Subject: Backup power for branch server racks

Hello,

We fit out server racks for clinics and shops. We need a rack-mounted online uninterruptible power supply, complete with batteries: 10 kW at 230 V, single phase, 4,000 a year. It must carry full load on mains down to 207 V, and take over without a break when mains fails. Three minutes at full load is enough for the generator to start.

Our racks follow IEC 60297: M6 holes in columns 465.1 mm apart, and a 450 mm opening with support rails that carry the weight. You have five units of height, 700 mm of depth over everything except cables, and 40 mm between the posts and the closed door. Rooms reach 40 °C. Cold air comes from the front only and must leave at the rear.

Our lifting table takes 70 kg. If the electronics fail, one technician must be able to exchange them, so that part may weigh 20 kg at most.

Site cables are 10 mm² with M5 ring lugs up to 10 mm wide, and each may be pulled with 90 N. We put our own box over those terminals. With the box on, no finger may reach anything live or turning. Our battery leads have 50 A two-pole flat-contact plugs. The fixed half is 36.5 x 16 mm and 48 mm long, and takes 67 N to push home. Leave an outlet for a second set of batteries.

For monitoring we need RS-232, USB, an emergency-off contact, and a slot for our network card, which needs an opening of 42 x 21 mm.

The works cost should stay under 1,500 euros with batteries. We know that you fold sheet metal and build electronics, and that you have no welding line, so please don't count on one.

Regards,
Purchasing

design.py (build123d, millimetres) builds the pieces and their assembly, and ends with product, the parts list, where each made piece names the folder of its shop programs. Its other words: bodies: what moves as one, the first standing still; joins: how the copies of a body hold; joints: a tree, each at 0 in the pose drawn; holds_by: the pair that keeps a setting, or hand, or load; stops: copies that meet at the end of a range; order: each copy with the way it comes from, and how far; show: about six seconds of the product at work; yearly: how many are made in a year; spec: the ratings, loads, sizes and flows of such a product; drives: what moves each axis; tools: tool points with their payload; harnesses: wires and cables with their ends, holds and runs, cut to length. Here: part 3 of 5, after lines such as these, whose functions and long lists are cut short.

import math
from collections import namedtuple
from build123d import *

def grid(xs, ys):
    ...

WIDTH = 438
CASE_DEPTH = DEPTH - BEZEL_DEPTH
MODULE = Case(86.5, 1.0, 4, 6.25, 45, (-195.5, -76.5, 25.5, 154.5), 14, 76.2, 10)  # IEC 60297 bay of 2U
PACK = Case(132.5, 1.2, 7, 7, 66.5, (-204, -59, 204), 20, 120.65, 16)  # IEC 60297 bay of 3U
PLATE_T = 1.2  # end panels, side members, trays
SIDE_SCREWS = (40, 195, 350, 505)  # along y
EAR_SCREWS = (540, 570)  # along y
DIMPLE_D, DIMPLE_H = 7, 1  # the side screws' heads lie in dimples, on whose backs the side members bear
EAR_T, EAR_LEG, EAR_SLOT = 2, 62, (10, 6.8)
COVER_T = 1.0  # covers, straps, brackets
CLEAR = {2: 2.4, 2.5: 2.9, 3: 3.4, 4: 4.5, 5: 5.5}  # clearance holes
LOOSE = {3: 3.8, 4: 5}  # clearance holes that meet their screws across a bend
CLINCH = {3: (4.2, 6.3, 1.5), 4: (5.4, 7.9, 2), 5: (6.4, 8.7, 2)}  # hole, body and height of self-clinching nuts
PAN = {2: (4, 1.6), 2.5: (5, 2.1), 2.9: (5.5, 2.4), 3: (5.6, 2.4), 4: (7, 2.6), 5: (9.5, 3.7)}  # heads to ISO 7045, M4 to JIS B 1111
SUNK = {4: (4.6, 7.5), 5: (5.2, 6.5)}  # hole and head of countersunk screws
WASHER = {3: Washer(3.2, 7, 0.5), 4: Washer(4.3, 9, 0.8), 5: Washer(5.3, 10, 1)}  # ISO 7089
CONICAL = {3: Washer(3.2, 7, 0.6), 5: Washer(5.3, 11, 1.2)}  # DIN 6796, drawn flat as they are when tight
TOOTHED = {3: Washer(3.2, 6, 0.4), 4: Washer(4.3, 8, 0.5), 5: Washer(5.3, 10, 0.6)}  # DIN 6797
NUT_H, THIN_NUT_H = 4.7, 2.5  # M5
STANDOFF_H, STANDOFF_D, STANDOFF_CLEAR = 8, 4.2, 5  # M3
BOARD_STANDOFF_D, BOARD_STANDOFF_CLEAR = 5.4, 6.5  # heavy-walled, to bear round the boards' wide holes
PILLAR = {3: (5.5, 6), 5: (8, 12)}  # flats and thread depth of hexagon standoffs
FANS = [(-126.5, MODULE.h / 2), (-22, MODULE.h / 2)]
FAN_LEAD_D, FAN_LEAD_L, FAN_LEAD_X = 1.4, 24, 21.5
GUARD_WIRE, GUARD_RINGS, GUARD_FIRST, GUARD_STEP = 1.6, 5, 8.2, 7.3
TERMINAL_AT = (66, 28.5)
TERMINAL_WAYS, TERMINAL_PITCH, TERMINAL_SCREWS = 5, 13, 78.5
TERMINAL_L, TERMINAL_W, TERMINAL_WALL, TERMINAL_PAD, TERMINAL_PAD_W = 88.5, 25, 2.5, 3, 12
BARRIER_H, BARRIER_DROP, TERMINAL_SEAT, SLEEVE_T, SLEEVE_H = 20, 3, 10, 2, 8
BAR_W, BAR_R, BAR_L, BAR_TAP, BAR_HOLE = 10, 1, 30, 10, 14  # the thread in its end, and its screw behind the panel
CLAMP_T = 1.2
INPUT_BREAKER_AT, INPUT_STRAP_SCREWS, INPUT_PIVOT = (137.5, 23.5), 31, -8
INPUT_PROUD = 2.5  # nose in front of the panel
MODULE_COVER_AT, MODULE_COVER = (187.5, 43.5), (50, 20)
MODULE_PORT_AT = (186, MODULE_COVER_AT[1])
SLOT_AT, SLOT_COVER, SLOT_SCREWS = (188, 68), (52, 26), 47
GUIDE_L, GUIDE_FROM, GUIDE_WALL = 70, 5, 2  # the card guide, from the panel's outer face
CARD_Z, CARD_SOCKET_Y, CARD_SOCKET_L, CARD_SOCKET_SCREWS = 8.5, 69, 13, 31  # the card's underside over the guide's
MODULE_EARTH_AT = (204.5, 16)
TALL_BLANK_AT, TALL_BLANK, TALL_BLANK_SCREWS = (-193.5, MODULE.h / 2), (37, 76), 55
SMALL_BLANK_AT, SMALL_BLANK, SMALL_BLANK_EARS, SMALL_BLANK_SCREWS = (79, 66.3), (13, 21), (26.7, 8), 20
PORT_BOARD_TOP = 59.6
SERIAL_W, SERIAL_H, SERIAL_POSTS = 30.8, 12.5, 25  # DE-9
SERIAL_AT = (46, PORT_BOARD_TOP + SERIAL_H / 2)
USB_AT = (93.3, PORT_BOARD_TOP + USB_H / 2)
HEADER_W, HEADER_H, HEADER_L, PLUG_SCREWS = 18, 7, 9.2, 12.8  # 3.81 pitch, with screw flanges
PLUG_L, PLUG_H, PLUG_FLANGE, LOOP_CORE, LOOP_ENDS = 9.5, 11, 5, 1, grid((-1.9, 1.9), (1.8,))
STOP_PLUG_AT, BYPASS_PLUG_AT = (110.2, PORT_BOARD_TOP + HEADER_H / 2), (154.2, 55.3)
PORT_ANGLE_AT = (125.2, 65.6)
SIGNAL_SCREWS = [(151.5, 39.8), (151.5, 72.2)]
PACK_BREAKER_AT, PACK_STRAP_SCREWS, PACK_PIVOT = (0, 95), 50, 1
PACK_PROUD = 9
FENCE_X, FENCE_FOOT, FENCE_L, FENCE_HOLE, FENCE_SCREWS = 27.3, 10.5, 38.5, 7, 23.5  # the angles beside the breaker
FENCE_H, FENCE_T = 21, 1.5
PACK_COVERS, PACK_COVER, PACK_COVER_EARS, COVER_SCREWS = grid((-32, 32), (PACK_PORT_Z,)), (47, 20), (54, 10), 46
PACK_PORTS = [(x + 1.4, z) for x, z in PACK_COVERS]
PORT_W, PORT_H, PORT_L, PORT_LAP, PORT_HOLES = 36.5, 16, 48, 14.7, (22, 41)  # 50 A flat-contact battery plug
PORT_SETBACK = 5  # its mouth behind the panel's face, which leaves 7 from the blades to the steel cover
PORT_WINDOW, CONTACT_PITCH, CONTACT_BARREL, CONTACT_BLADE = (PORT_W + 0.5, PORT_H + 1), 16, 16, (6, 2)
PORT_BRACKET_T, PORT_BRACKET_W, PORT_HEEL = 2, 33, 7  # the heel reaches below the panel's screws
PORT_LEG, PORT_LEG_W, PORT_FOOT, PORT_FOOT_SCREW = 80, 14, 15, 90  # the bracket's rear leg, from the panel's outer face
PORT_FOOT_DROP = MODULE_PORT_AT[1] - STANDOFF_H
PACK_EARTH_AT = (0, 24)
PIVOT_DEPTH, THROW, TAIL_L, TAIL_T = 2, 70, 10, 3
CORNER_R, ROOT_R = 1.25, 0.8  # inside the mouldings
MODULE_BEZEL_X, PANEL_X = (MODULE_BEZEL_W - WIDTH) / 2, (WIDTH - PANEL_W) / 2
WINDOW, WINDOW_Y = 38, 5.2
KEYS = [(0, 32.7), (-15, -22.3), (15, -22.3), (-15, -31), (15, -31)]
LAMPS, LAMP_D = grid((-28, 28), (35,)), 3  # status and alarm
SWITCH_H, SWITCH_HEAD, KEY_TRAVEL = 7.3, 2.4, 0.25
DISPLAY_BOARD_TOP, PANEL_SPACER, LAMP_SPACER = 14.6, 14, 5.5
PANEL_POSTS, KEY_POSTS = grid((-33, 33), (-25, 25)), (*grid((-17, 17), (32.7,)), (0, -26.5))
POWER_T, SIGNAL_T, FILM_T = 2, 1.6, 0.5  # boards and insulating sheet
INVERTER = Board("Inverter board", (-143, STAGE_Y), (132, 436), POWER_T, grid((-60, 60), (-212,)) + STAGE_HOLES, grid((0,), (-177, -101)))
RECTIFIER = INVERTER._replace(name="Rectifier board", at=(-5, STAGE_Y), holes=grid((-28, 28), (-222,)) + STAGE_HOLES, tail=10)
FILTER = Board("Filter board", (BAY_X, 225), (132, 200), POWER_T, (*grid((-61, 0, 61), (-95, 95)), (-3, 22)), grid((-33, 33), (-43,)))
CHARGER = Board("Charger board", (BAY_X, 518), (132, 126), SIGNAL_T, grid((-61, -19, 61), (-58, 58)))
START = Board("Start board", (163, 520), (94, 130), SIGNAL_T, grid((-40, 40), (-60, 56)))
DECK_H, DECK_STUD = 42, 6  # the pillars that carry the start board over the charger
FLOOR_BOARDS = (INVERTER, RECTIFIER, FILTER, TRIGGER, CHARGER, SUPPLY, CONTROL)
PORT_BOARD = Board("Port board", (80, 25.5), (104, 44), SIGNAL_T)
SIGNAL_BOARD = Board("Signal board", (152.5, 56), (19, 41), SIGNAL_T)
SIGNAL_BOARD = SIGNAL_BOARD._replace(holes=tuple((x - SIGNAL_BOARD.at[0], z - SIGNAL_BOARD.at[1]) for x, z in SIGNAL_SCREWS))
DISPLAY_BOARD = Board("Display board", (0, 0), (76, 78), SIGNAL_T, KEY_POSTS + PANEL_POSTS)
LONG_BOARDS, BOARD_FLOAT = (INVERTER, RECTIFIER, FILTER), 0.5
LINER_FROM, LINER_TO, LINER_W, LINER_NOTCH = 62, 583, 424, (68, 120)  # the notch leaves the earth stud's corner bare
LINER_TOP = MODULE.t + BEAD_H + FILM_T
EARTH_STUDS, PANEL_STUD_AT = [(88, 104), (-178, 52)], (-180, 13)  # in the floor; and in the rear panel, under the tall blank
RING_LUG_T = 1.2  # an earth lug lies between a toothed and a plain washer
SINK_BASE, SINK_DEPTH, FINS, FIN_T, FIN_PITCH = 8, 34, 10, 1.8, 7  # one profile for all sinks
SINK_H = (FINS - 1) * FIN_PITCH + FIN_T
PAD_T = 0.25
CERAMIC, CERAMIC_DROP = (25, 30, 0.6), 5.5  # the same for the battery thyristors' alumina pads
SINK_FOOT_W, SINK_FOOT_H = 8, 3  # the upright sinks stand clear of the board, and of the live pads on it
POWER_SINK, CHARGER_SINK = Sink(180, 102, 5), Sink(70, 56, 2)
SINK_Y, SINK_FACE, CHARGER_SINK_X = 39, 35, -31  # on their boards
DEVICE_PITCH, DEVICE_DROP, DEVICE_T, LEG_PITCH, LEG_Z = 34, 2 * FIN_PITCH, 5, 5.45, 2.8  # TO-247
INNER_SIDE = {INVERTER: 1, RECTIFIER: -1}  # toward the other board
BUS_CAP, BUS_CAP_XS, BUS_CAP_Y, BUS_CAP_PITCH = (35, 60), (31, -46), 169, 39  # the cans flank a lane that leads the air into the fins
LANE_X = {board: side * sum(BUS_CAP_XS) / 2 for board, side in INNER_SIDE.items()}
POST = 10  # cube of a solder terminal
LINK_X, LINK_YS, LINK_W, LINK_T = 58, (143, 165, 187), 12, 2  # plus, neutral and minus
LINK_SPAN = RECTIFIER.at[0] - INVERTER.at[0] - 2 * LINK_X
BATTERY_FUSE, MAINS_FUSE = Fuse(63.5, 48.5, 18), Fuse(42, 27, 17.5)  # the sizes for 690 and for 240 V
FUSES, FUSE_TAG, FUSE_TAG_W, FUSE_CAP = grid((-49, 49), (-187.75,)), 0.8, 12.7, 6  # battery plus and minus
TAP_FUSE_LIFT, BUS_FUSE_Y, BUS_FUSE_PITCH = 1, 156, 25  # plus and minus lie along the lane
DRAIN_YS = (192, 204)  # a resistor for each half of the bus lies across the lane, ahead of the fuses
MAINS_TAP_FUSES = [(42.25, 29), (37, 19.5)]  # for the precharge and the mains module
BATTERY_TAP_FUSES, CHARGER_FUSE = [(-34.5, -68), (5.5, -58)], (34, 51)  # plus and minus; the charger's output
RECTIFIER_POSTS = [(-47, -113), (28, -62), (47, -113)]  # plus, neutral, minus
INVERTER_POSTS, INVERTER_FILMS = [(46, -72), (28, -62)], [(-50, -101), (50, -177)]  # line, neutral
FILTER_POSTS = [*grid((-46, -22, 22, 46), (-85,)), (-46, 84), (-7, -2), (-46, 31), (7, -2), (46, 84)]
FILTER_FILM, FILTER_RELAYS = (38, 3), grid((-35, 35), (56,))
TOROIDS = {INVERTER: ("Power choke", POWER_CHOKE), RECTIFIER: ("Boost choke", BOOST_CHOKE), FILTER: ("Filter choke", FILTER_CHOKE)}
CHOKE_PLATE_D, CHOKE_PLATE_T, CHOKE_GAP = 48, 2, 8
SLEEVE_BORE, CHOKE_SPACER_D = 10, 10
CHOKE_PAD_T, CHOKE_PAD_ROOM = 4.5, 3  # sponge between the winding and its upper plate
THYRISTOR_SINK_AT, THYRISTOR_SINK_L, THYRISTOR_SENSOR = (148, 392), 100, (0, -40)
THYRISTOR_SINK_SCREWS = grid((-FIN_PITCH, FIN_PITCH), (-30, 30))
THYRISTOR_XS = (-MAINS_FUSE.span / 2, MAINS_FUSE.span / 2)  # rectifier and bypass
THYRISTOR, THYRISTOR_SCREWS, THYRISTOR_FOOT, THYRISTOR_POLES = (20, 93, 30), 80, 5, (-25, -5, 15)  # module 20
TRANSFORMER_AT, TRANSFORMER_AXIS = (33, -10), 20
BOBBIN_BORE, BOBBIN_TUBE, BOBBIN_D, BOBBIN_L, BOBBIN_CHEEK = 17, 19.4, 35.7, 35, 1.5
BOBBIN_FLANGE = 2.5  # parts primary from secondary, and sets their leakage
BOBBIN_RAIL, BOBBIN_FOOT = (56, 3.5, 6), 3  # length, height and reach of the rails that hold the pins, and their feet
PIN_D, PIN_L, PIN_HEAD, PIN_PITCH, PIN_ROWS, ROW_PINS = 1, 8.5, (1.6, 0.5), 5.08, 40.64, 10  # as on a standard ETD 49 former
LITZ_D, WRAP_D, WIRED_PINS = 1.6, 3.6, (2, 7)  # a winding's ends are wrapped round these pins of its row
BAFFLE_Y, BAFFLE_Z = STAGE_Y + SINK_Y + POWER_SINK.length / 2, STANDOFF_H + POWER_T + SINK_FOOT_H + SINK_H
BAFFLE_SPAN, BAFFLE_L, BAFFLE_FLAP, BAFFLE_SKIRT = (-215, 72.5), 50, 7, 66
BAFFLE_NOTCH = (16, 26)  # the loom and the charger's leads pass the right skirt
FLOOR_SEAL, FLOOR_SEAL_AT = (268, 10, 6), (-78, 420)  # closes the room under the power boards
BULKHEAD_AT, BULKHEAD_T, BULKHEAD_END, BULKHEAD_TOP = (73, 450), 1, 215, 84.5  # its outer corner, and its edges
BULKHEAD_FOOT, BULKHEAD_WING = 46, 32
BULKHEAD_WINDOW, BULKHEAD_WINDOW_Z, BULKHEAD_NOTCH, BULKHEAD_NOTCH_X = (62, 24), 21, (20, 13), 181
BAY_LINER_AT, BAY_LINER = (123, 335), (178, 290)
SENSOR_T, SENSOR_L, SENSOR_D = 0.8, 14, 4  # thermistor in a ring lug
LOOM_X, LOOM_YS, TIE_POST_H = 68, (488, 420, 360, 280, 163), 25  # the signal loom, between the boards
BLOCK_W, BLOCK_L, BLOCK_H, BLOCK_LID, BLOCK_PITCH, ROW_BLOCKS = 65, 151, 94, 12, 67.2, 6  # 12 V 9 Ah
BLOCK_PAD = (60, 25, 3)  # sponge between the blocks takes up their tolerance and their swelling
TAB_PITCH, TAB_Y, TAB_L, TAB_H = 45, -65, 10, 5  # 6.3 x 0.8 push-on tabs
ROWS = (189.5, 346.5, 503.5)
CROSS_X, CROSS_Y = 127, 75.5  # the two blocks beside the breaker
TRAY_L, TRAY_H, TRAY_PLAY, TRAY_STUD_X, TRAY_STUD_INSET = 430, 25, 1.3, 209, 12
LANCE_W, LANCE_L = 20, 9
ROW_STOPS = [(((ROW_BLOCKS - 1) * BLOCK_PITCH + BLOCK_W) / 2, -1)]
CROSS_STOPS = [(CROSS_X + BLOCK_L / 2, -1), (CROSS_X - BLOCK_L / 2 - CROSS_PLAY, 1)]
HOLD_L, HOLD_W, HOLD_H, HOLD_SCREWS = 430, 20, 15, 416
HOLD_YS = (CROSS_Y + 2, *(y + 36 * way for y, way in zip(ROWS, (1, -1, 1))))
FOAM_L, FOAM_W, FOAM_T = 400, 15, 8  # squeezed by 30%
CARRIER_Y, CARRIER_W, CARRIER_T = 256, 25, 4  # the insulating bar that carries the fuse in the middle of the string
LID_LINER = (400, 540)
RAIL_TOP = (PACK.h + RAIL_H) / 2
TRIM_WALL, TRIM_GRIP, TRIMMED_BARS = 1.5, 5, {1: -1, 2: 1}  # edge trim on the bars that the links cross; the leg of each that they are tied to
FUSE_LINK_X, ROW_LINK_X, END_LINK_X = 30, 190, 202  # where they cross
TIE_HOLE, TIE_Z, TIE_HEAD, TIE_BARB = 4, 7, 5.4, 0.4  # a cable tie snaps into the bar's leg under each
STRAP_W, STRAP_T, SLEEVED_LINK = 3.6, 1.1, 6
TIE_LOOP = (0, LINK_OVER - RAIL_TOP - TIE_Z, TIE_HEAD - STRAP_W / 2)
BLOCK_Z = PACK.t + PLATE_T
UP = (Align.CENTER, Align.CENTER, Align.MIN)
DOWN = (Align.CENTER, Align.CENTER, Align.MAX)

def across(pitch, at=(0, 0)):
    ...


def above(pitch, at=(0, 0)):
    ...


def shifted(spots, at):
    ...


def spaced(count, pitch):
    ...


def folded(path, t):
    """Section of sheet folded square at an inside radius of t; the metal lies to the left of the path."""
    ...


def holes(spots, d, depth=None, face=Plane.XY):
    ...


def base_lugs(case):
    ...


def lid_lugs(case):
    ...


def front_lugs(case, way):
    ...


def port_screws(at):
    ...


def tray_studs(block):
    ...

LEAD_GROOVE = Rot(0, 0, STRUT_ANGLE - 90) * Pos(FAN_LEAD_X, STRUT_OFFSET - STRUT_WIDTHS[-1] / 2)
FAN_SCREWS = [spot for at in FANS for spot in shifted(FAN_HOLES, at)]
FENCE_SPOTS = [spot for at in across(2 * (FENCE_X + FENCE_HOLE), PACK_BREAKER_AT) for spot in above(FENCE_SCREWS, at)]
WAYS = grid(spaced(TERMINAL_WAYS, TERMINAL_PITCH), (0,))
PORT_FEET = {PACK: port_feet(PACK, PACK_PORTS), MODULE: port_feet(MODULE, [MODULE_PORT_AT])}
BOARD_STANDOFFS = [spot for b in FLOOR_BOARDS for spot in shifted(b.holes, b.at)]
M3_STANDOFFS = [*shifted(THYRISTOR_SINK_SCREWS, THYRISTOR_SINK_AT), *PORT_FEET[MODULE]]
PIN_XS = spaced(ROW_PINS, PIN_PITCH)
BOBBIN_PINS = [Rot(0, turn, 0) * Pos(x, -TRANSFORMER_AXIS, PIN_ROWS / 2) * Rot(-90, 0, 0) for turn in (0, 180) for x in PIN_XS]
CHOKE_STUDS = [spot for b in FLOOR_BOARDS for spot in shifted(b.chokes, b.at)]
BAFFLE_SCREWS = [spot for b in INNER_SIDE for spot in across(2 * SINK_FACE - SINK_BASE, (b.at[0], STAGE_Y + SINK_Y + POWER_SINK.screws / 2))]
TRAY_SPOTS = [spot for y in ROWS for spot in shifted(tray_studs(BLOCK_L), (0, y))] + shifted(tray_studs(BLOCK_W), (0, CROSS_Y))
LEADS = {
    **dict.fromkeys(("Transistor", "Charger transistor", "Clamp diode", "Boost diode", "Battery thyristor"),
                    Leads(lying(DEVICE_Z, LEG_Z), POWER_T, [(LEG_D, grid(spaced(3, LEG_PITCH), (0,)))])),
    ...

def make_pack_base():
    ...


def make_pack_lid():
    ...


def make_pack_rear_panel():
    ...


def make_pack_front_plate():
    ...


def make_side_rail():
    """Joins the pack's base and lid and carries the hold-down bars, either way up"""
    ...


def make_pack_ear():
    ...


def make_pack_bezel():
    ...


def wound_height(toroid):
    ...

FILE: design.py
def make_transformer_winding():
    """Primary or secondary, in its chamber. Its ends pass under the cheek, and are wrapped round two pins and soldered."""
    wide, level = (BOBBIN_L - BOBBIN_FLANGE) / 2 - BOBBIN_CHEEK, BOBBIN_FOOT / 2 - TRANSFORMER_AXIS
    drop, row = BOBBIN_FLANGE / 2 + wide - LITZ_D, PIN_ROWS / 2
    with BuildPart() as winding:
        with Locations((0, 0, BOBBIN_FLANGE / 2)):
            Cylinder(BOBBIN_D / 2 - 1, wide, align=UP)
        holes([(0, 0)], BOBBIN_TUBE)
        chamfer(winding.edges(Select.LAST).filter_by(GeomType.CIRCLE), ROOT_R)
        for x in (PIN_XS[k] for k in WIRED_PINS):
            with BuildLine() as way:
                FilletPolyline((x, level / 3, drop), (x, level, drop), (x, level, row), radius=1.5 * LITZ_D)
            with BuildSketch(Plane(way.line @ 0, z_dir=way.line % 0)):
                Circle(LITZ_D / 2)
            sweep()
            with Locations(Pos(x, level, row) * Rot(90, 0, 0)):
                Cylinder(WRAP_D / 2, 1.25 * LITZ_D)
                Cylinder(PIN_D / 2, BOBBIN_FOOT, mode=Mode.SUBTRACT)
    return winding.part


def make_floor_liner():
    """Lies on the floor's beads."""
    with BuildPart() as liner:
        with BuildSketch() as outline:
            with Locations((0, (LINER_FROM + LINER_TO) / 2)):
                Rectangle(LINER_W, LINER_TO - LINER_FROM)
            with Locations(LINER_NOTCH):
                Rectangle(LINER_W, LINER_W, align=(Align.MIN, Align.MAX), mode=Mode.SUBTRACT)
            fillet(outline.vertices(), 3)
            with Locations(THYRISTOR_SINK_AT):
                RectangleRounded(SINK_H + 4, THYRISTOR_SINK_L + 4, 2, mode=Mode.SUBTRACT)
        extrude(amount=FILM_T)
        holes(BOARD_STANDOFFS, BOARD_STANDOFF_CLEAR)
        holes(CHOKE_STUDS, CHOKE_SPACER_D + 1)
    return liner.part


def sponge(long, wide, thick):
    """Self-adhesive on z = 0, and drawn at its free thickness."""
    with BuildPart() as strip:
        with BuildSketch():
            RectangleRounded(long, wide, 1)
        extrude(amount=thick)
    return strip.part


def make_floor_seal():
    return sponge(*FLOOR_SEAL)


def make_air_baffle():
    """Its flap closes the room over the sinks, and its skirts the lanes beside them, so that the air goes through the fins."""
    left, right = BAFFLE_SPAN
    ends, edge = [left, *(b.at[0] + way * (SINK_FACE + 0.5) for b in INNER_SIDE for way in (-1, 1)), right], -3
    with BuildPart() as baffle:
        with BuildSketch(Plane.YZ.offset(left)):
            add(folded([(-BAFFLE_L, BAFFLE_FLAP), (-BAFFLE_L, 0), (edge, 0)], FILM_T))
        extrude(amount=right - left)
        for start, end in zip(ends[::2], ends[1::2]):
            with BuildSketch(Plane.YZ.offset(start)):
                add(folded([(edge, 0), (0, 0), (0, -BAFFLE_SKIRT)], FILM_T))
            extrude(amount=end - start)
        with BuildSketch(Plane.XZ), Locations((right, -BAFFLE_SKIRT)):
            RectangleRounded(*(2 * size for size in BAFFLE_NOTCH), 3)
        extrude(amount=-FILM_T, mode=Mode.SUBTRACT)
        holes(shifted(BAFFLE_SCREWS, (0, -BAFFLE_Y)), LOOSE[3])
    return baffle.part


def make_bay_bulkhead():
    """Shuts the right bay, from the baffle to the side wall; its window lets just enough air into the thyristors' sink."""
    t, (x, y) = BULKHEAD_T, BULKHEAD_AT
    wide, high, corner = BULKHEAD_END - x, BULKHEAD_TOP - LINER_TOP, 3 * BULKHEAD_T
    with BuildPart() as wall:
        with BuildSketch(Plane.XY.offset(corner)):
            add(folded([(wide, 0), (0, 0), (0, -BULKHEAD_WING)], t))
        extrude(amount=high - corner)
        with BuildSketch(Plane.YZ.offset(corner)):
            add(folded([(-t, corner), (-t, 0), (BULKHEAD_FOOT, 0)], t))
        extrude(amount=wide - corner)
        with BuildSketch(Plane.XZ):
            with Locations((THYRISTOR_SINK_AT[0] - x, BULKHEAD_WINDOW_Z - LINER_TOP)):
                RectangleRounded(*BULKHEAD_WINDOW, 3)
            with Locations((BULKHEAD_NOTCH_X - x, high)):  # for the start board's mains leads
                RectangleRounded(BULKHEAD_NOTCH[0], 2 * BULKHEAD_NOTCH[1], 3)
        extrude(amount=t, mode=Mode.SUBTRACT)
        holes(shifted(shifted(CHARGER.holes[::2], CHARGER.at), (-x, -y)), BOARD_STANDOFF_CLEAR, t)
    return wall.part


def make_bay_liner():
    """Lies under the lid, over the thyristors, their fuse and the power leads."""
    with BuildPart() as liner:
        with BuildSketch():
            RectangleRounded(*BAY_LINER, 3)
        extrude(amount=FILM_T)
    return liner.part


# ================================================================ Battery
def make_battery_block():
    """The plus tab is at +x, and both tabs point to +y."""
    with BuildPart() as block:
        with BuildSketch():
            RectangleRounded(BLOCK_W, BLOCK_L, 2)
        extrude(amount=BLOCK_H)
        with BuildSketch(Plane.XY.offset(BLOCK_H - BLOCK_LID)):  # seam under the lid
            Rectangle(BLOCK_W, BLOCK_L)
            RectangleRounded(BLOCK_W - 1, BLOCK_L - 1, 1.5, mode=Mode.SUBTRACT)
        extrude(amount=-0.8, mode=Mode.SUBTRACT)
        with Locations((0, 12, BLOCK_H)):  # the cover over the valves
            Box(24, 112, 0.4, align=DOWN, mode=Mode.SUBTRACT)
        with Locations(*[(x, TAB_Y, BLOCK_H + TAB_H) for x in spaced(2, TAB_PITCH)]):
            Box(6.3, 0.8, TAB_H, align=(Align.CENTER, Align.MIN, Align.MAX))
            Box(6.3, TAB_L, 0.8, align=(Align.CENTER, Align.MIN, Align.CENTER))
    return block.part


def lance_root(x, side):
    return x - side * (0.5 + PLATE_T / 2)


def battery_tray(block, stops):
    """A channel across the floor, which it stiffens; lanced tabs at the given x stop the blocks that lie on the given side."""
    half = block / 2 + TRAY_PLAY + PLATE_T
    with BuildPart() as tray:
        with BuildSketch(Plane.YZ):
            add(folded([(-half, TRAY_H), (-half, 0), (half, 0), (half, TRAY_H)], PLATE_T))
        extrude(amount=TRAY_L / 2, both=True)
        for x, side in stops:
            root = lance_root(x, side)
            with Locations(*across(2 * root + side * LANCE_L)):
                Box(LANCE_L, LANCE_W, PLATE_T, align=UP, mode=Mode.SUBTRACT)
            with Locations(*across(2 * root)):
                Box(PLATE_T, LANCE_W, LANCE_L + PLATE_T / 2, align=UP)
        holes(tray_studs(block), LOOSE[4])
    return tray.part


def make_row_tray():
    return battery_tray(BLOCK_L, ROW_STOPS)


def make_cross_tray():
    with BuildPart() as tray:
        add(battery_tray(BLOCK_W, CROSS_STOPS))
        holes(shifted(PORT_FEET[PACK], (0, -CROSS_Y)), STANDOFF_CLEAR)
    return tray.part


def make_hold_down_bar():
    with BuildPart() as bar:
        with BuildSketch(Plane.YZ):
            add(folded([(-HOLD_W / 2, HOLD_H), (-HOLD_W / 2, 0), (HOLD_W / 2, 0), (HOLD_W / 2, HOLD_H)], PLATE_T))
        extrude(amount=HOLD_L / 2, both=True)
        holes(across(HOLD_SCREWS), LOOSE[4])
        for x in (FUSE_LINK_X, ROW_LINK_X, END_LINK_X):  # the same either way round
            holes(across(2 * x, (0, TIE_Z)), TIE_HOLE, face=Plane.XZ)
    return bar.part


def make_edge_trim():
    """A soft channel along x. The sheet's edge lies in it on z = 0."""
    with BuildPart() as trim:
        with BuildSketch(Plane.YZ) as section:
            with Locations((0, TRIM_WALL)):
                Rectangle(PLATE_T + 2 * TRIM_WALL, TRIM_GRIP + TRIM_WALL, align=(Align.CENTER, Align.MAX))
            fillet(section.vertices().group_by(Axis.Y)[-1], TRIM_WALL)
            Rectangle(PLATE_T, TRIM_GRIP, align=(Align.CENTER, Align.MAX), mode=Mode.SUBTRACT)
        extrude(amount=HOLD_L / 2, both=True)
    return trim.part


def make_link_tie():
    """A push-mount cable tie, drawn tight round its link. Its head lies on the sheet on z = 0, and its split barb behind it."""
    with BuildPart() as tie:
        Box(TIE_HEAD, TIE_HEAD, TIE_HEAD, align=UP)
        Cylinder(TIE_HOLE / 2 - 0.1, PLATE_T, align=DOWN)
        with Locations((0, 0, -PLATE_T)):
            Cone(TIE_HOLE / 4, TIE_HOLE / 2 + TIE_BARB, TIE_HOLE, align=DOWN)
        Box(3 * TIE_BARB, TIE_HEAD, PLATE_T + TIE_HOLE, align=DOWN, mode=Mode.SUBTRACT)
        with BuildSketch(Plane.XY.offset(TIE_HEAD)):
            Rectangle(2 * STRAP_T, TIE_LOOP[1], align=(Align.CENTER, Align.MIN))
            with Locations(TIE_LOOP[:2]):
                Circle(SLEEVED_LINK / 2 + STRAP_T)
                Circle(SLEEVED_LINK / 2, mode=Mode.SUBTRACT)
        extrude(amount=-STRAP_W)
    return tie.part


def make_foam_strip():
    return sponge(FOAM_L, FOAM_W, -FOAM_T)


def make_block_pad():
    return sponge(*BLOCK_PAD)


def make_fuse_carrier():
    with BuildPart() as bar:
        Box(HOLD_L, CARRIER_W, CARRIER_T, align=UP)
        holes(across(HOLD_SCREWS), LOOSE[4])
        holes(across(BATTERY_FUSE.span), CLEAR[5])
    return bar.part


def make_lid_liner():
    with BuildPart() as liner:
        with BuildSketch():
            RectangleRounded(*LID_LINER, 3)
        extrude(amount=FILM_T)
    return liner.part


# ================================================================ Fasteners
def cross_recess(head, top):
    with Locations((0, 0, top)):
        for angle in (45, -45):
            Wedge(0.6 * head, 0.36 * head, 0.15 * head, 0.18 * head, 0, 0.42 * head, 0.15 * head, rotation=(-90, angle, 0),
                  align=(Align.CENTER, Align.MIN, Align.CENTER), mode=Mode.SUBTRACT)


def make_pan_screw(d, length):
    head, high = PAN[d]
    with BuildPart() as screw:
        Cylinder(head / 2, high, align=UP)
        fillet(screw.edges().group_by(Axis.Z)[-1], 0.55 * high)
        Cylinder(d / 2, length, align=DOWN)
        cross_recess(head, high)
    return screw.part


def make_sunk_screw(d, length):
    head = SUNK[d][1]
    with BuildPart() as screw:
        Cone(d / 2, head / 2, (head - d) / 2, align=DOWN)
        Cylinder(d / 2, length, align=DOWN)
        cross_recess(head, 0)
    return screw.part


def make_side_screw():
    """M3 x 5, with a head that lies within its dimple."""
    with BuildPart() as screw:
        Cylinder(3, 0.8, align=UP)
        fillet(screw.edges().group_by(Axis.Z)[-1], 0.4)
        Cylinder(1.5, 5, align=DOWN)
        cross_recess(4.4, 0.8)
    return screw.part


def make_terminal_screw():
    with BuildPart() as screw:
        Cylinder(4.25, 3.4, align=UP)
        fillet(screw.edges().group_by(Axis.Z)[-1], 1.8)
        Cylinder(2.5, 10, align=DOWN)
        cross_recess(8.5, 3.4)
        with Locations((0, 0, 3.4)):
            Box(10, 1.2, 2.6, rotation=(0, 0, 45), mode=Mode.SUBTRACT)
    return screw.part


def make_lug_screw():
    """M5 x 10 with a captive spring washer and plain washer, which bears on z = 0."""
    with BuildPart() as screw:
        Cylinder(5, 1, align=UP)
        Cylinder(4.4, 2, align=UP)
        with Locations((0, 0, 2)):
            add(make_pan_screw(5, 10))
    return screw.part


def make_plug_screw():
    with BuildPart() as screw:
        Cylinder(1.75, 1.5, align=UP)
        Cylinder(1, 9, align=DOWN)
        with Locations((0, 0, 1.5)):
            Box(4, 0.5, 1.2, rotation=(0, 0, 45), mode=Mode.SUBTRACT)
    return screw.part


def make_cage_screw():
    """Its tip lies on z = 0."""
    with BuildPart() as screw:
        Cylinder(1, 3, align=UP)
        with Locations((0, 0, 3)):
            Box(3, 0.4, 1.2, mode=Mode.SUBTRACT)
    return screw.part


def make_ring(bore, outer, high):
    """A washer, a sleeve, or a clinch standoff without the head that sinks into the sheet"""
    with BuildPart() as ring:
        Cylinder(outer / 2, high, align=UP)
        holes([(0, 0)], bore)
    return ring.part


def make_hexagon(bore, flats, high):
    """A nut or a spacer."""
    with BuildPart() as nut:
        with BuildSketch():
            RegularPolygon(flats / 2, 6, major_radius=False)
        extrude(amount=high)
        holes([(0, 0)], bore)
    return nut.part


def make_pillar(size, high, stud=0):
    """A hexagon standoff, tapped in both ends or with a stud at the lower one."""
    flats, depth = PILLAR[size]
    with BuildPart() as pillar:
        with BuildSketch():
            RegularPolygon(flats / 2, 6, major_radius=False)
        extrude(amount=high)
        holes([(0, 0)], size, depth, Plane.XY.offset(high))
        if stud:
            Cylinder(size / 2, stud, align=DOWN)
        else:
            holes([(0, 0)], size, depth)
    return pillar.part


def make_flange_nut():
    with BuildPart() as nut:
        add(make_hexagon(4, 7, 4.6))
        add(make_ring(4, 10, 0.8))
    return nut.part


def make_clinch_nut(size):
    shank, outer, high = CLINCH[size]
    with BuildPart() as nut:
        Cylinder(outer / 2, high, align=UP)
        Cylinder(shank / 2, 0.9, align=DOWN)
        holes([(0, 0)], size)
    return nut.part

def make_toothed_washer(size):
    bore, outer, t = TOOTHED[size]
    with BuildPart() as washer:
        add(make_ring(bore, outer, t))
        with PolarLocations(outer / 2, 12):
            Box(0.24 * outer, 0.08 * outer, t, align=UP, mode=Mode.SUBTRACT)
    return washer.part


def make_stud(d, length):
    """Self-clinching, without the head that sinks flush into the sheet's far face"""
    with BuildPart() as stud:
        Cylinder(d / 2, length, align=UP)
        chamfer(stud.edges().group_by(Axis.Z)[-1], 0.12 * d)
    return stud.part


# ================================================================ Places
def on(frame, spots, z=0):
    return [frame * Pos(x, y, z) for x, y in spots]


def each(frames, *steps):
    return [frame * step for frame in frames for step in steps]


FLIP = Rot(0, 180, 0)  # a lid is a tray turned over about y, and a left side is a right one
HALVES = (("base", -1), ("lid", 1))
SIDE_MEMBERS = {PACK: "Side rail", MODULE: "Side strip"}
FLOOR = {PACK: Pos(0, 0, 0), MODULE: Pos(0, 0, PACK.h)}
MIDDLE = {case: FLOOR[case] * Pos(0, 0, case.h / 2) for case in FLOOR}
LID = {case: FLOOR[case] * Pos(0, 0, case.h) * FLIP for case in FLOOR}
REAR = {case: FLOOR[case] * Pos(0, case.t, 0) * Rot(90, 0, 0) for case in FLOOR}  # on the rear panel, z outward
FRONT = {case: MIDDLE[case] * Pos(0, CASE_DEPTH, 0) * Rot(90, 180, 0) for case in FLOOR}  # on the front rim, z outward
SIDES = {case: [MIDDLE[case] * turn * Pos(WIDTH / 2, 0, 0) for turn in (Rot(0, 0, 0), FLIP)] for case in FLOOR}


def side_screws(case, way):
    """Those of the base (-1) or of the lid (1), on the floors of their dimples."""
    return [side * Pos(-DIMPLE_H, y, way * up * case.row) * Rot(0, 90, 0) for side, up in zip(SIDES[case], (1, -1)) for y in SIDE_SCREWS]


def ear_screws(case):
    return each(SIDES[case], *(Pos(EAR_T, y, z) * Rot(0, 90, 0) for y in EAR_SCREWS for z in (-case.row, case.row)))


def ear_nuts(case, side):
    return [side * Pos(-case.t - PLATE_T, y, z) * Rot(0, -90, 0) for y in EAR_SCREWS for z in (-case.row, case.row)]


def under(board):
    frame, z = {PORT_BOARD: (FLOOR[MODULE], PORT_BOARD_TOP - board.t), SIGNAL_BOARD: (REAR[MODULE], -HEADER_L - board.t),
                DISPLAY_BOARD: (PANEL, DISPLAY_BOARD_TOP - board.t), START: (FLOOR[MODULE], STANDOFF_H + CHARGER.t + DECK_H)}.get(board, (FLOOR[MODULE], STANDOFF_H))
    return frame * Pos(*board.at, z)


def top(board):
    return under(board) * Pos(0, 0, board.t)


def turned(places, *angles):
    return [place * Rot(0, 0, angle) for place, angle in zip(places, angles)]


def handle(breaker, pivot):
    return breaker * Pos(pivot, 0, -PIVOT_DEPTH) * Rot(0, THROW / 2, 0)


def pad(sink):
    """On a sink's flat face, z outward."""
    return sink * Pos(0, 0, -DEVICE_DROP) * Rot(90, -90, 0)


def devices(sinks, kind, which, z=0):
    return each(map(pad, sinks), *(Pos(spaced(kind.devices, DEVICE_PITCH)[k], 0, PAD_T + z) for k in which))


def boost_devices(*which, z=PAD_T):
    """On both of the rectifier's sinks, counted from the rear."""
    first = spaced(POWER_SINK.devices, DEVICE_PITCH)[0]
    return [Pos(0, first + k * DEVICE_PITCH, 0) * pad(sink) * Pos(0, 0, z) for sink in SINKS[RECTIFIER] for k in which]


def sink_feet(sinks, kind):
    return each(sinks, *(Pos(SINK_BASE / 2, y, -SINK_H / 2 - SINK_FOOT_H) for y in spaced(2, kind.screws)))


def pillar_height(toroid):
    return wound_height(toroid) + CHOKE_PAD_ROOM


def foot_nuts(panel, spots, foot=COVER_T):
    """Behind a bracket's foot on a rear panel."""
    return each(on(panel, spots, -PLATE_T - foot), FLIP)


def port_bolts(ports, over=0):
    return each(ports, *(Pos(0, PORT_H / 2 + over, -depth) * Rot(-90, 0, 0) for depth in PORT_HOLES))


FAN_PLACES = on(REAR[MODULE], FANS, -PLATE_T - GUARD_WIRE)
TERMINAL = REAR[MODULE] * Pos(*TERMINAL_AT)
BARS = on(TERMINAL, WAYS)  # output L, output N, earth, input L, input N
INNER_LUGS = each(BARS, Pos(0, BAR_W / 2, -BAR_HOLE) * Rot(-90, 0, 0))
INPUT_BREAKER = REAR[MODULE] * Pos(*INPUT_BREAKER_AT, INPUT_PROUD)
PACK_BREAKER = REAR[PACK] * Pos(*PACK_BREAKER_AT, PACK_PROUD)
PORTS = [*on(REAR[PACK], PACK_PORTS), REAR[MODULE] * Pos(*MODULE_PORT_AT)]
CONNECTORS = each(PORTS, Pos(0, 0, -PORT_SETBACK))
PLUGS = [REAR[MODULE] * Pos(*STOP_PLUG_AT), REAR[MODULE] * Pos(*BYPASS_PLUG_AT) * Rot(0, 0, 90)]
GUIDE = FLOOR[MODULE] * Pos(SLOT_AT[0], MODULE.t, MODULE_PORT_AT[1] + PORT_H / 2)
CARD_SOCKET = GUIDE * Pos(0, CARD_SOCKET_Y, CARD_Z)
PANEL = FRONT[MODULE] * Pos(PANEL_X, 0)
PANEL_SEATS = each(on(PANEL, PANEL_POSTS, -MODULE.t - PLATE_T), FLIP)
SWITCHES = on(PANEL, KEYS, DISPLAY_BOARD_TOP)
SINKS = {b: [top(b) * Pos(0, SINK_Y, SINK_FOOT_H + SINK_H / 2) * Rot(0, 0, turn) * Pos(-SINK_FACE, 0) for turn in (0, 180)] for b in (INVERTER, RECTIFIER)}
SINKS[CHARGER] = [top(CHARGER) * Pos(CHARGER_SINK_X, 0, SINK_FOOT_H + SINK_H / 2) * Rot(0, 0, 180)]
SINK_FEET = {b: sink_feet(SINKS[b], CHARGER_SINK if b is CHARGER else POWER_SINK) for b in SINKS}
SINK_SCREWS = {b: each(feet, Pos(0, 0, -b.t) * FLIP) for b, feet in SINK_FEET.items()}
DEVICE_SEATS = {b: devices(SINKS[b], kind, range(kind.devices), DEVICE_T) for b, kind in ((INVERTER, POWER_SINK), (CHARGER, CHARGER_SINK))}
DEVICE_SEATS[RECTIFIER] = boost_devices(0, z=CERAMIC[2] + DEVICE_T) + boost_devices(1, 2, 3, 4, z=PAD_T + DEVICE_T)
CHOKES = {b: turned(on(top(b), b.chokes, CHOKE_PLATE_T), *angles) for b, angles in ((INVERTER, (180, 0)), (RECTIFIER, (180, 0)), (FILTER, (90, 90)))}
CHOKE_TOPS = [choke * Pos(0, 0, pillar_height(toroid)) for b, (_, toroid) in TOROIDS.items() for choke in CHOKES[b]]
CAP_PAIRS = {b: on(top(b), [(side * x, BUS_CAP_Y) for x in BUS_CAP_XS]) for b, side in INNER_SIDE.items()}
BOARD_WASHERS = [seat for b in LONG_BOARDS for seat in on(top(b), b.holes)]
FUSE_POSTS = [spot for at in FUSES for spot in above(BATTERY_FUSE.span, at)]
BUS_LINKS = on(top(INVERTER), [(LINK_X + LINK_SPAN / 2, y) for y in LINK_YS], POST)
THYRISTOR_BED = FLOOR[MODULE] * Pos(*THYRISTOR_SINK_AT, MODULE.t + SINK_DEPTH)
THYRISTORS = on(THYRISTOR_BED, [(x, 0) for x in THYRISTOR_XS])
THYRISTOR_SEATS = each(THYRISTORS, *(Pos(0, y, THYRISTOR_FOOT) for y in spaced(2, THYRISTOR_SCREWS)))
RECTIFIER_POLES = [THYRISTORS[0] * Pos(0, y, THYRISTOR[2] + link) for y, link in zip(THYRISTOR_POLES, (FUSE_TAG, 0, 0))]
BYPASS_POLES = [THYRISTORS[1] * Pos(0, y, THYRISTOR[2] + link) for y, link in zip(THYRISTOR_POLES, (FUSE_TAG, LINK_T, LINK_T))]
TRANSFORMER = top(CHARGER) * Pos(*TRANSFORMER_AT, TRANSFORMER_AXIS) * Rot(90, 0, 0)
TRANSFORMER_HALVES = [TRANSFORMER, TRANSFORMER * FLIP]  # primary, secondary
SENSORS = turned([*(SINKS[b][0] * Pos(SINK_BASE / 2, -POWER_SINK.screws / 2, SINK_H / 2) for b in (INVERTER, RECTIFIER)),
                  THYRISTOR_BED * Pos(*THYRISTOR_SENSOR)], 180, 180, -90)
DECK_SPOTS = shifted(START.holes, START.at)
# In the order of the string, from its minus end: the middle row is turned round.
BLOCKS = [Pos(-CROSS_X, CROSS_Y, BLOCK_Z) * Rot(0, 0, 90),
          *(Pos(0, y, BLOCK_Z) * Rot(0, 0, turn) * Pos(x, 0) for y, turn in zip(ROWS, (0, 180, 0)) for x in spaced(ROW_BLOCKS, BLOCK_PITCH)),
          Pos(CROSS_X, CROSS_Y, BLOCK_Z) * Rot(0, 0, -90)]
PADDED_BLOCKS = [1 + row * ROW_BLOCKS + k for row in range(len(ROWS)) for k in range(ROW_BLOCKS - 1)]  # each has a neighbour at its +x
CROSS_BLOCKS = [0, len(BLOCKS) - 1]
EARTH_POINTS = [*on(FLOOR[MODULE], EARTH_STUDS), REAR[MODULE] * Pos(*PANEL_STUD_AT) * FLIP]
EARTH_LUGS = [stud * Pos(0, 0, sheet + TOOTHED[5].t) for stud, sheet in zip(EARTH_POINTS, (MODULE.t, MODULE.t, PLATE_T))]
FRONT_SEATS = {(case, half): on(FRONT[case], front_lugs(case, way)) for case in FLOOR for half, way in HALVES}
CARRIER = Pos(0, CARRIER_Y, RAIL_TOP)
FUSE_STUDS = on(CARRIER, across(BATTERY_FUSE.span))
STRING_LUGS = each(FUSE_STUDS, Pos(0, 0, CARRIER_T + THIN_NUT_H + FUSE_TAG))
HOLD_DOWNS = [Pos(0, y, RAIL_TOP) for y in HOLD_YS]
TIED_LEGS = [HOLD_DOWNS[k] * Plane((0, leg * HOLD_W / 2, TIE_Z), (-leg, 0, 0), (0, leg, 0)).location for k, leg in TRIMMED_BARS.items()]

# A list of a piece's places, or lists by the board or the step at which its copies are fitted.
PLACES = {
    **{name: each(SIDES[case], Pos(-case.t - DIMPLE_H, 0)) for case, name in SIDE_MEMBERS.items()},
    "Pack ear": each(SIDES[PACK], Pos(0, CASE_DEPTH)),
    "Module ear": each(SIDES[MODULE], Pos(0, CASE_DEPTH)),
    "Row tray": [Pos(0, y, PACK.t) for y in ROWS],
    "Battery block": BLOCKS,
    "Block pad": {"sides": [BLOCKS[k] * Plane((BLOCK_W / 2, 0, BLOCK_H / 2), (0, 1, 0), (1, 0, 0)).location for k in PADDED_BLOCKS],
                  "ends": [BLOCKS[k] * Plane((0, -BLOCK_L / 2, BLOCK_PAD[1] / 2 + 1), (1, 0, 0), (0, -1, 0)).location for k in CROSS_BLOCKS]},
    "Hold-down bar": HOLD_DOWNS,
    "Foam strip": HOLD_DOWNS,
    "Edge trim": {f"Hold-down bar-{k + 1}": on(HOLD_DOWNS[k], above(HOLD_W - PLATE_T), HOLD_H) for k in TRIMMED_BARS},
    "Link tie": {"Fuse link 10": [Pos(FUSE_LINK_X, 0) * TIED_LEGS[1]], "Fuse link 11": [Pos(-FUSE_LINK_X, 0) * TIED_LEGS[1]],
                 "Link 7": each([Pos(ROW_LINK_X, 0)], *TIED_LEGS), "Link 19": each([Pos(END_LINK_X, 0)], *TIED_LEGS[::-1])},
    "Breaker guard": [REAR[PACK] * Pos(*PACK_BREAKER_AT) * Rot(0, 0, turn) * Pos(FENCE_X, 0) for turn in (0, 180)],
    "Pack port cover": on(REAR[PACK], PACK_COVERS),
    "Port bracket": PORTS,
    "Battery connector": CONNECTORS,
    "Battery contact": {k: on(CONNECTORS[k - 1], across(CONTACT_PITCH)) for k in (1, 2)},
    "Module battery contact": {3: on(CONNECTORS[2], across(CONTACT_PITCH))},
    **dict.fromkeys(("Fan frame", "Fan rotor", "Fan guard"), FAN_PLACES),
    **{name: each(FAN_PLACES, LEAD_GROOVE * Pos(0, y, -FAN_LEAD_D / 2)) for name, y in zip(("Fan return lead", "Fan lead"), spaced(2, FAN_LEAD_D))},
    "Terminal bar": BARS,
    "Clamp washer": each(BARS, Pos(0, 0, TERMINAL_SEAT)),
    "Terminal screw": each(BARS, Pos(0, 0, TERMINAL_SEAT + CLAMP_T)),
    "Serial socket": {PORT_BOARD: on(REAR[MODULE], [SERIAL_AT])},
    "USB socket": {PORT_BOARD: on(REAR[MODULE], [USB_AT])},
    "Board angle": {PORT_BOARD: on(REAR[MODULE], [PORT_ANGLE_AT], -PLATE_T)},
    "Stop header": {PORT_BOARD: PLUGS[:1]},
    "Bypass header": {SIGNAL_BOARD: PLUGS[1:]},
    **dict.fromkeys(("Loop plug", "Loop link"), PLUGS),
    "Plug screw": each(PLUGS, *(Pos(x, 0, PLUG_FLANGE) for x in spaced(2, PLUG_SCREWS))),
    "Cage screw": each(PLUGS, *(Pos(x, y + LOOP_CORE / 2, PLUG_L - 3) * Rot(-90, 0, 0) for x, y in LOOP_ENDS)),
    "Jack post": on(REAR[MODULE], across(SERIAL_POSTS, SERIAL_AT)),
    "Spacer": on(REAR[MODULE], SIGNAL_SCREWS, -HEADER_L),
    "Display": {DISPLAY_BOARD: on(top(DISPLAY_BOARD), [(0, WINDOW_Y)])},
    "Status lamp": {DISPLAY_BOARD: on(top(DISPLAY_BOARD), LAMPS[:1])},
    "Alarm lamp": {DISPLAY_BOARD: on(top(DISPLAY_BOARD), LAMPS[1:])},
    "Panel spacer": on(PANEL, PANEL_POSTS, -MODULE.t),
    "Key switch": {DISPLAY_BOARD: SWITCHES},
    "Key plunger": SWITCHES,
    "Key": each(SWITCHES, Pos(0, 0, SWITCH_H)),
    "Standoff M3": on(FLOOR[MODULE], M3_STANDOFFS),
    "Board standoff": on(FLOOR[MODULE], BOARD_STANDOFFS),
    "Port standoff": on(FLOOR[PACK], PORT_FEET[PACK]),
    "Choke stud": on(FLOOR[MODULE], CHOKE_STUDS),
    "Choke spacer": on(FLOOR[MODULE], CHOKE_STUDS, MODULE.t),
    "Deck pillar": on(under(START), START.holes, -DECK_H),
    "Sink foot": SINK_FEET,
    "Power heat sink": {b: SINKS[b] for b in (INVERTER, RECTIFIER)},
    "Power thermal pad": {INVERTER: [pad(sink) for sink in SINKS[INVERTER]]},
    "Rectifier thermal pad": {RECTIFIER: boost_devices(POWER_SINK.devices / 2, z=0)},
    "Ceramic pad": {RECTIFIER: boost_devices(0, z=0)},
    "Transistor": {INVERTER: devices(SINKS[INVERTER], POWER_SINK, (0, 1, 3, 4)), RECTIFIER: boost_devices(2, 3)},
    "Clamp diode": {INVERTER: devices(SINKS[INVERTER], POWER_SINK, (2,))},
    "Boost diode": {RECTIFIER: boost_devices(1, 4)},
    "Battery thyristor": {RECTIFIER: boost_devices(0, z=CERAMIC[2])},
    "Charger transistor": {CHARGER: devices(SINKS[CHARGER], CHARGER_SINK, (0, 1))},
    "Bus capacitor": {b: [can for pair in pairs for can in on(pair, above(BUS_CAP_PITCH))] for b, pairs in CAP_PAIRS.items()},
    "Capacitor saddle": CAP_PAIRS,
    "Bus tap fuse": {b: turned(on(top(b), across(-side * BUS_FUSE_PITCH, (LANE_X[b], BUS_FUSE_Y))), 90, 90) for b, side in INNER_SIDE.items()},
    "Drain resistor": {b: on(top(b), grid((LANE_X[b],), DRAIN_YS)) for b in INNER_SIDE},
    "Mains tap fuse": {FILTER: on(top(FILTER), MAINS_TAP_FUSES)},
    "Battery tap fuse": {RECTIFIER: on(top(RECTIFIER), BATTERY_TAP_FUSES), CHARGER: on(top(CHARGER), [CHARGER_FUSE])},
    "Film capacitor": {INVERTER: turned(on(top(INVERTER), INVERTER_FILMS), 90, -90), FILTER: on(top(FILTER), [FILTER_FILM])},
    "Relay": {FILTER: turned(on(top(FILTER), FILTER_RELAYS), 180, 0)},
    "Solder terminal": {INVERTER: on(top(INVERTER), [*INVERTER_POSTS, *((LINK_X, y) for y in LINK_YS)]),
                        RECTIFIER: on(top(RECTIFIER), [*RECTIFIER_POSTS, *FUSE_POSTS, *((-LINK_X, y) for y in LINK_YS)]),
                        FILTER: on(top(FILTER), FILTER_POSTS)},
    "Fuse": {MODULE: on(top(RECTIFIER), FUSES, POST), PACK: [CARRIER * Pos(0, 0, CARRIER_T + THIN_NUT_H) * Rot(0, 0, 90)]},
    "Bus link": BUS_LINKS,
    "Thyristor module": THYRISTORS,
    **{f"{choke} {part}": {b: CHOKES[b]} for b, (choke, _) in TOROIDS.items() for part in ("core", "pillar", "sleeve")},
    "Power choke winding": {INVERTER: CHOKES[INVERTER]},
    "Boost choke winding": {RECTIFIER: CHOKES[RECTIFIER]},
    "Filter choke winding": {FILTER: each(CHOKES[FILTER], Rot(0, 0, 0), Rot(0, 0, 180))},
    "Choke pad": each(CHOKE_TOPS, FLIP),
    "Choke plate": {**{b: each(CHOKES[b], Pos(0, 0, -CHOKE_PLATE_T)) for b in CHOKES}, "over": CHOKE_TOPS},
    **dict.fromkeys(("Transformer winding", "Transformer core"), TRANSFORMER_HALVES),
    "Bobbin pin": {CHARGER: each([TRANSFORMER], *BOBBIN_PINS)},
    "Thermistor": SENSORS,
    "Tie post": on(FLOOR[MODULE], grid((LOOM_X,), LOOM_YS), LINER_TOP),
    "Washer M4": on(TERMINAL, across(TERMINAL_SCREWS), TERMINAL_PAD),
    "Fan screw": on(REAR[MODULE], FAN_SCREWS),
    "Ear screw": {case: ear_screws(case) for case in FLOOR},
    "Side screw": {(case, half): side_screws(case, way) for case in FLOOR for half, way in HALVES},
    "Tray stud": on(FLOOR[PACK], TRAY_SPOTS),
    "Flange nut": on(FLOOR[PACK], TRAY_SPOTS, BLOCK_Z),
    "Earth stud": {"floor": EARTH_POINTS[:2], "panel": EARTH_POINTS[2:]},
    "Earth washer": each(EARTH_LUGS, Pos(0, 0, RING_LUG_T)),
    "Earth nut": each(EARTH_LUGS, Pos(0, 0, RING_LUG_T + WASHER[5].t)),
    "Toothed washer": {PACK: on(REAR[PACK], [PACK_EARTH_AT]), MODULE: each(EARTH_LUGS, Pos(0, 0, -TOOTHED[5].t))},
    "Toothed washer M3": FRONT_SEATS,
    "Toothed washer M4": on(REAR[MODULE], [MODULE_EARTH_AT]),
    "Thin nut M5": each(FUSE_STUDS, Pos(0, 0, CARRIER_T)),
    "Nut M5": each(STRING_LUGS, Pos(0, 0, CONICAL[5].t)),
    "Clinch nut M3": {"Input breaker bracket-1": foot_nuts(REAR[MODULE], above(INPUT_STRAP_SCREWS, INPUT_BREAKER_AT))},
    "Clinch nut M4": {"Pack breaker bracket-1": foot_nuts(REAR[PACK], above(PACK_STRAP_SCREWS, PACK_BREAKER_AT)),
                      "Module rear panel-1": foot_nuts(REAR[MODULE], [MODULE_EARTH_AT], 0),
                      **{f"{name}-{k}": ear_nuts(case, side) for case, name in SIDE_MEMBERS.items() for k, side in enumerate(SIDES[case], 1)}},
    "Clinch nut M5": {"Pack rear panel-1": foot_nuts(REAR[PACK], [PACK_EARTH_AT], 0)},
    "Slot screw": on(REAR[MODULE], across(SLOT_SCREWS, SLOT_AT), COVER_T),
    "Screw M2x4": on(REAR[MODULE], above(TALL_BLANK_SCREWS, TALL_BLANK_AT), COVER_T),
    "Screw M2.5x4": on(REAR[MODULE], above(SMALL_BLANK_SCREWS, SMALL_BLANK_AT), COVER_T),
    "Screw M3x5": {"panel": on(REAR[MODULE], SIGNAL_SCREWS), "board": each(on(REAR[MODULE], SIGNAL_SCREWS, -HEADER_L - SIGNAL_T), FLIP)},
    "Screw M3x6": {**{step: each(seats, Pos(0, 0, TOOTHED[3].t)) for step, seats in FRONT_SEATS.items()},
                   **{(case, "ports"): each(ports, Pos(0, PORT_BRACKET_T - PORT_FOOT_DROP, -PORT_FOOT_SCREW) * Rot(-90, 0, 0))
                      for case, ports in ((PACK, PORTS[:2]), (MODULE, PORTS[2:]))},
                   "guards": on(REAR[PACK], FENCE_SPOTS, FENCE_T),
                   "pack covers": on(REAR[PACK], [spot for at in PACK_COVERS for spot in across(COVER_SCREWS, at)], COVER_T),
                   "module cover": on(REAR[MODULE], across(COVER_SCREWS, MODULE_COVER_AT), COVER_T),
                   "strap": on(REAR[MODULE], above(INPUT_STRAP_SCREWS, INPUT_BREAKER_AT)),
                   "angle": on(REAR[MODULE], [PORT_ANGLE_AT]),
                   "boards": [*each(BOARD_WASHERS, Pos(0, 0, WASHER[3].t)),
                              *(FLOOR[MODULE] * Pos(*spot, STANDOFF_H + b.t) for b in FLOOR_BOARDS if b not in LONG_BOARDS
                                for spot in shifted(b.holes, b.at) if spot not in DECK_SPOTS)],
                   "deck": on(top(START), START.holes),
                   "sensors": each(SENSORS, Pos(0, 0, SENSOR_T)),
                   "baffle": on(FLOOR[MODULE], BAFFLE_SCREWS, BAFFLE_Z + FILM_T)},
    "Conical washer M3": DEVICE_SEATS,
    "Screw M3x12": {**{b: each(seats, Pos(0, 0, CONICAL[3].t)) for b, seats in DEVICE_SEATS.items()}, **{(b, "feet"): SINK_SCREWS[b] for b in SINKS}},
    "Screw M3x20": port_bolts(CONNECTORS[:2]),
    "Screw M3x22": port_bolts(CONNECTORS[2:], GUIDE_WALL),
    "Screw M3x30": on(THYRISTOR_BED, THYRISTOR_SINK_SCREWS),
    "Screw M4x6": {**{(case, "base"): on(REAR[case], base_lugs(case), case.t) for case in FLOOR},
                   **{(case, "lid"): on(REAR[case], lid_lugs(case), case.t) for case in FLOOR},
                   "pack panel": on(REAR[PACK], [*above(PACK_STRAP_SCREWS, PACK_BREAKER_AT), *(spot for at in PACK_PORTS for spot in port_screws(at))]),
                   "module panel": on(REAR[MODULE], port_screws(MODULE_PORT_AT)),
                   "bars": each(HOLD_DOWNS, *(Pos(x, 0, PLATE_T) for x in spaced(2, HOLD_SCREWS)))},
    "Screw M4x8": on(REAR[MODULE], [MODULE_EARTH_AT], TOOTHED[4].t),
    "Screw M4x10": {"terminals": on(TERMINAL, across(TERMINAL_SCREWS), TERMINAL_PAD + WASHER[4].t), "carrier": on(CARRIER, across(HOLD_SCREWS), CARRIER_T)},
    "Screw M5x8": on(REAR[PACK], [PACK_EARTH_AT], TOOTHED[5].t),
    "Screw M5x10": each(CHOKE_TOPS, Pos(0, 0, CHOKE_PLATE_T)),
    "Conical washer M5": {MODULE: THYRISTOR_SEATS, PACK: STRING_LUGS},  # in the pack each has a cable lug under it
    "Screw M5x16": {MODULE: each(THYRISTOR_SEATS, Pos(0, 0, CONICAL[5].t)), PACK: each(FUSE_STUDS, FLIP)},
    "Lug screw": {"terminals": INNER_LUGS,
                  "boards": [*on(top(INVERTER), INVERTER_POSTS, POST), *on(top(RECTIFIER), RECTIFIER_POSTS, POST), *on(top(FILTER), FILTER_POSTS, POST),
                             *on(top(RECTIFIER), FUSE_POSTS, POST + FUSE_TAG), *each(BUS_LINKS, *(Pos(x, 0, LINK_T) for x in spaced(2, LINK_SPAN))),
                             *BYPASS_POLES, *RECTIFIER_POLES]},
    "Tapping screw": {"board": each(on(under(DISPLAY_BOARD), KEY_POSTS), FLIP), "socket": on(CARD_SOCKET, across(CARD_SOCKET_SCREWS), SIGNAL_T)},
    "Washer M3": {"panel": PANEL_SEATS, "boards": BOARD_WASHERS},
    "Panel screw": each(PANEL_SEATS, Pos(0, 0, WASHER[3].t)),
}


def tagged(piece):
    lists = PLACES[piece] if isinstance(PLACES[piece], dict) else {None: PLACES[piece]}
    return [(tag, place) for tag, places in lists.items() for place in places]


def placed(piece, shape):
    return [place * shape for _, place in tagged(piece)]


def copies(piece, step=None):
    """The names of a piece's copies, or of those that are fitted at one step."""
    return [f"{piece}-{k}" for k, (tag, _) in enumerate(tagged(piece), 1) if step in (None, tag)]


def place_of(name):
    piece, _, number = name.rpartition("-")
    return tagged(piece)[int(number) - 1][1]


def soldered(board, pieces=LEADS):
    return [name for piece in pieces for name in copies(piece, board)]


if __name__ == "__main__":
    assembly = Compound(children=[
        FLOOR[PACK] * make_pack_base(),  # Pack base-1
        LID[PACK] * make_pack_lid(),  # Pack lid-1
        REAR[PACK] * make_pack_rear_panel(),  # Pack rear panel-1
        FRONT[PACK] * Pos(0, 0, -PACK.t) * make_pack_front_plate(),  # Pack front plate-1
        FRONT[PACK] * make_pack_bezel(),  # Pack bezel-1
        *placed("Side rail", make_side_rail()),  # Side rail
        *placed("Pack ear", make_pack_ear()),  # Pack ear
        *placed("Row tray", make_row_tray()),  # Row tray
        Pos(0, CROSS_Y, PACK.t) * make_cross_tray(),  # Cross tray-1
        *placed("Battery block", make_battery_block()),  # Battery block
        *placed("Block pad", make_block_pad()),  # Block pad
        CARRIER * make_fuse_carrier(),  # Fuse carrier-1
        *placed("Hold-down bar", make_hold_down_bar()),  # Hold-down bar
        *placed("Foam strip", make_foam_strip()),  # Foam strip
        *placed("Edge trim", make_edge_trim()),  # Edge trim
        *placed("Link tie", make_link_tie()),  # Link tie
        LID[PACK] * Pos(0, CASE_DEPTH / 2, PACK.t) * make_lid_liner(),  # Lid liner-1
